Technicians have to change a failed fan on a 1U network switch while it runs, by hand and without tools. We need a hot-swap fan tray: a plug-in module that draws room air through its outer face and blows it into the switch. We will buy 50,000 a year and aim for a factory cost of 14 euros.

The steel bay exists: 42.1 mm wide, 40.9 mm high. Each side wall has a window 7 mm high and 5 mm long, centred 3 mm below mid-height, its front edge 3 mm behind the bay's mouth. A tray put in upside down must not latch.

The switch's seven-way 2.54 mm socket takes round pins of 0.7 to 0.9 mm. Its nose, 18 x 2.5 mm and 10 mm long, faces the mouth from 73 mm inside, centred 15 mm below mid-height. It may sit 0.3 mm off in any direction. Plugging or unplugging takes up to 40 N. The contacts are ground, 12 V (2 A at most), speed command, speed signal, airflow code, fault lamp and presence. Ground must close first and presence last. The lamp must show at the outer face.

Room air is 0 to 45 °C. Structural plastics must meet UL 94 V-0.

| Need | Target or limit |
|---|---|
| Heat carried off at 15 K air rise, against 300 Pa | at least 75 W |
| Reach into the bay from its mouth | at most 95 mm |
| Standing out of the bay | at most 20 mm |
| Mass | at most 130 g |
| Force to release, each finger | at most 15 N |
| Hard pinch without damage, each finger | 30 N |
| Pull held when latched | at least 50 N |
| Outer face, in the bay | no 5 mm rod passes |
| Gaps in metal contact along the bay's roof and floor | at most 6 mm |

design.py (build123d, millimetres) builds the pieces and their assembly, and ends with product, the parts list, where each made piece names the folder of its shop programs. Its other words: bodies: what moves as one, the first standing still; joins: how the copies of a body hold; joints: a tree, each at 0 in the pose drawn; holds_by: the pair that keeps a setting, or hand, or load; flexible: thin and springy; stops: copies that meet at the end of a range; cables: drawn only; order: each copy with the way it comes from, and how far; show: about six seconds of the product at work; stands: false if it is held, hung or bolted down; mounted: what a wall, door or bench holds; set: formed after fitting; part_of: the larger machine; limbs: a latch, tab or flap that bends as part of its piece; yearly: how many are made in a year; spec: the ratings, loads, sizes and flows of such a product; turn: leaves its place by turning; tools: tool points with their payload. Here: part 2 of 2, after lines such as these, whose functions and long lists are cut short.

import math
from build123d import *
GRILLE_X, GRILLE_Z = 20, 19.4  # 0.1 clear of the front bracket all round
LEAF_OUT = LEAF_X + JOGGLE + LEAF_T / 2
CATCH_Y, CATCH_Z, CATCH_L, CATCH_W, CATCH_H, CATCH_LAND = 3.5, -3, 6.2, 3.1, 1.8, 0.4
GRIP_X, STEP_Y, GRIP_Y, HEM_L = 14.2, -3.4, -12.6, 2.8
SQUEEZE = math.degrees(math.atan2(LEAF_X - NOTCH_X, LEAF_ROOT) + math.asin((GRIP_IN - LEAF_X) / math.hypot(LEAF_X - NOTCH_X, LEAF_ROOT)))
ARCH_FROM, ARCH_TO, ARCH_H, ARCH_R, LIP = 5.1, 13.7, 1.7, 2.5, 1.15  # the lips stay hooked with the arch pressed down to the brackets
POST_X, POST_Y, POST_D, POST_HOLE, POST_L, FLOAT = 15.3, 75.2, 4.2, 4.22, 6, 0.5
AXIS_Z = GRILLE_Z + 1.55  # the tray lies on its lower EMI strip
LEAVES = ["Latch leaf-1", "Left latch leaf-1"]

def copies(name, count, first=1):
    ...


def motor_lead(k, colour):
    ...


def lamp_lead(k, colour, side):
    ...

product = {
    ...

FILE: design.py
    "stops": [
        {"joint": "right latch", "at": SQUEEZE, "between": ["Grip-1", "Grille-1"]},
        {"joint": "left latch", "at": SQUEEZE, "between": ["Grip-2", "Grille-1"]},
        {"joint": "float", "at": 0, "between": ["Connector housing-1", "Rear bracket-1"]},
        {"joint": "float", "at": 2 * FLOAT, "between": ["Connector housing-1", "Washer-1"]},
    ],
    "cables": [motor_lead(0, "black"), motor_lead(1, "red"), motor_lead(2, "blue"), motor_lead(3, "yellow"), lamp_lead(4, "black", -1), lamp_lead(5, "white", 1)],
    "order": [
        {"put": ["Fan frame-1"]},
        {"put": ["Fan motor stator-1"], "from": [0, -1, 0], "travel": 30},
        {"group": "rotor", "steps": [{"put": ["Fan motor rotor-1"]}, {"put": ["Impeller-1"], "from": [0, -1, 0], "travel": 25}]},  # staked, then balanced with putty in two planes to G6.3 (0.04 g mm)
        {"put": ["@rotor"], "from": [0, -1, 0], "travel": 30},  # the shaft clicks into the motor's retainer
        {"group": "rear", "steps": [{"put": ["Rear bracket-1"]}, {"put": copies("Standoff", 2), "from": [0, 0, -1], "travel": 8}]},
        {"put": ["@rear"], "from": [0, 1, 0], "travel": 10},
        {"put": ["Front bracket-1"], "from": [0, -1, 0], "travel": 10},
        {"put": copies("Small washer", 4), "from": [0, -1, 0], "travel": 12},
        {"put": copies("Spring washer", 4), "from": [0, -1, 0], "travel": 12},
        {"put": copies("Fan screw", 4), "from": [0, -1, 0], "travel": 45},
        *[{"group": name, "steps": [{"put": [LEAVES[k - 1]]}, {"put": [f"Grip-{k}"], "from": [-side, 0, 0], "travel": 8}, {"put": [f"Catch-{k}"], "from": [side, 0, 0], "travel": 5}]}
          for name, k, side in (("right", 1, 1), ("left", 2, -1))],
        {"group": "lamp", "steps": [{"put": ["Lamp-1"]}, {"put": ["Lamp sleeve-1"], "from": [0, 1, 0], "travel": 6}]},
        {"group": "front", "steps": [
            {"put": ["Grille-1"]},
            {"put": copies("Corner rivet", 2), "from": [1, 0, 0], "travel": 5},
            {"put": copies("Corner rivet", 2, 3), "from": [-1, 0, 0], "travel": 5},
            {"put": ["@right"], "from": [0, -1, 0], "travel": 25},
            {"put": ["@left"], "from": [0, -1, 0], "travel": 25},
            {"put": copies("Latch rivet", 2), "from": [1, 0, 0], "travel": 5},
            {"put": copies("Latch rivet", 2, 3), "from": [-1, 0, 0], "travel": 5},
            *[{"put": [f"EMI strip-{k}"], "turn": {"at": [0, ARCH_FROM, AXIS_Z + up * GRILLE_Z], "axis": [up, 0, 0], "angle": 6}, "path": [[0, -LIP, 0], [0, 0, 5 * up]]}
              for k, up in ((1, 1), (2, -1))],  # hooked at the front, then pressed down until the rear hooks spread and drop in
            {"put": ["Lamp clip-1"], "from": [0, -1, 0], "travel": 6},
            {"put": ["@lamp"], "path": [[0, 6, 0], [-6, 0, 6], [0, 20, 0]]}]},
        {"put": ["@front"], "from": [0, -1, 0], "travel": 15},  # the lamp's leads are drawn through the tunnel as it goes on
        {"put": copies("Grille screw", 2), "from": [0, 0, 1], "travel": 8},
        {"put": copies("Grille screw", 2, 3), "from": [0, 0, -1], "travel": 8},
        {"group": "connector", "steps": [
            {"put": ["Connector housing-1"]},
            {"put": copies("Contact pin", 7), "from": [0, 1, 0], "travel": 22},
            {"put": ["Connector board-1"], "from": [0, -1, 0], "travel": 12}]},  # then the pins' tails are soldered from above
        {"put": ["@connector"], "path": [[0, 0, POST_L], [0, 35, 0]]},  # the leads are woven in while it stands above its standoffs, and soldered from above
        {"put": copies("Washer", 2), "from": [0, 0, 1], "travel": 8},
        {"put": copies("Spring washer", 2, 5), "from": [0, 0, 1], "travel": 8},
        {"put": copies("Connector screw", 2), "from": [0, 0, 1], "travel": 12},
    ],
    "show": [
        {"light": True, "seconds": 0.8},
        {"move": {"spin": 1800}, "seconds": 3, "steady": True},
        {"move": {"right latch": SQUEEZE, "left latch": SQUEEZE}, "seconds": 1.2},
        {"move": {"right latch": 0, "left latch": 0}, "seconds": 1},
    ],
    "stands": False,
    "mounted": ["Front bracket-1", "Rear bracket-1"],  # they only slide in the bay; the catches keep the tray there
    "part_of": "network switch",
    "spec": {
        "size": [99, 44.4, 41.9], "grams": 112, "volts": 12, "watts": 11, "rpm": 22000,
        "mates": [["Fan frame-1", "fan 40"], ["Front bracket-1", "fan 40 seat"]],
        "swap": {"pull": [0, -1, 0], "grip": "Grip-1", "release": "right latch", "tools": False},  # both grips are squeezed and pulled
        "air": {"in": [0, -1, 0], "watts": 75, "rise": 15},
        "amps": {"Contact pin-1": 1.8, "Contact pin-2": 1.8},
        "floats": {"Connector housing-1": FLOAT},
        "loads": [{"on": "Grip-1", "newtons": 20, "way": [0, -1, 0], "at": [GRIP_X, GRIP_Y, AXIS_Z]},  # half of 40 N to unplug
                  {"joint": "right latch", "newtons": 30},  # a finger against the stop
                  {"on": "Catch-1", "newtons": 25, "way": [0, 1, 0], "at": [LEAF_OUT + CATCH_H, CATCH_Y, AXIS_Z + CATCH_Z]}],  # half of 50 N on the catches
    },
}
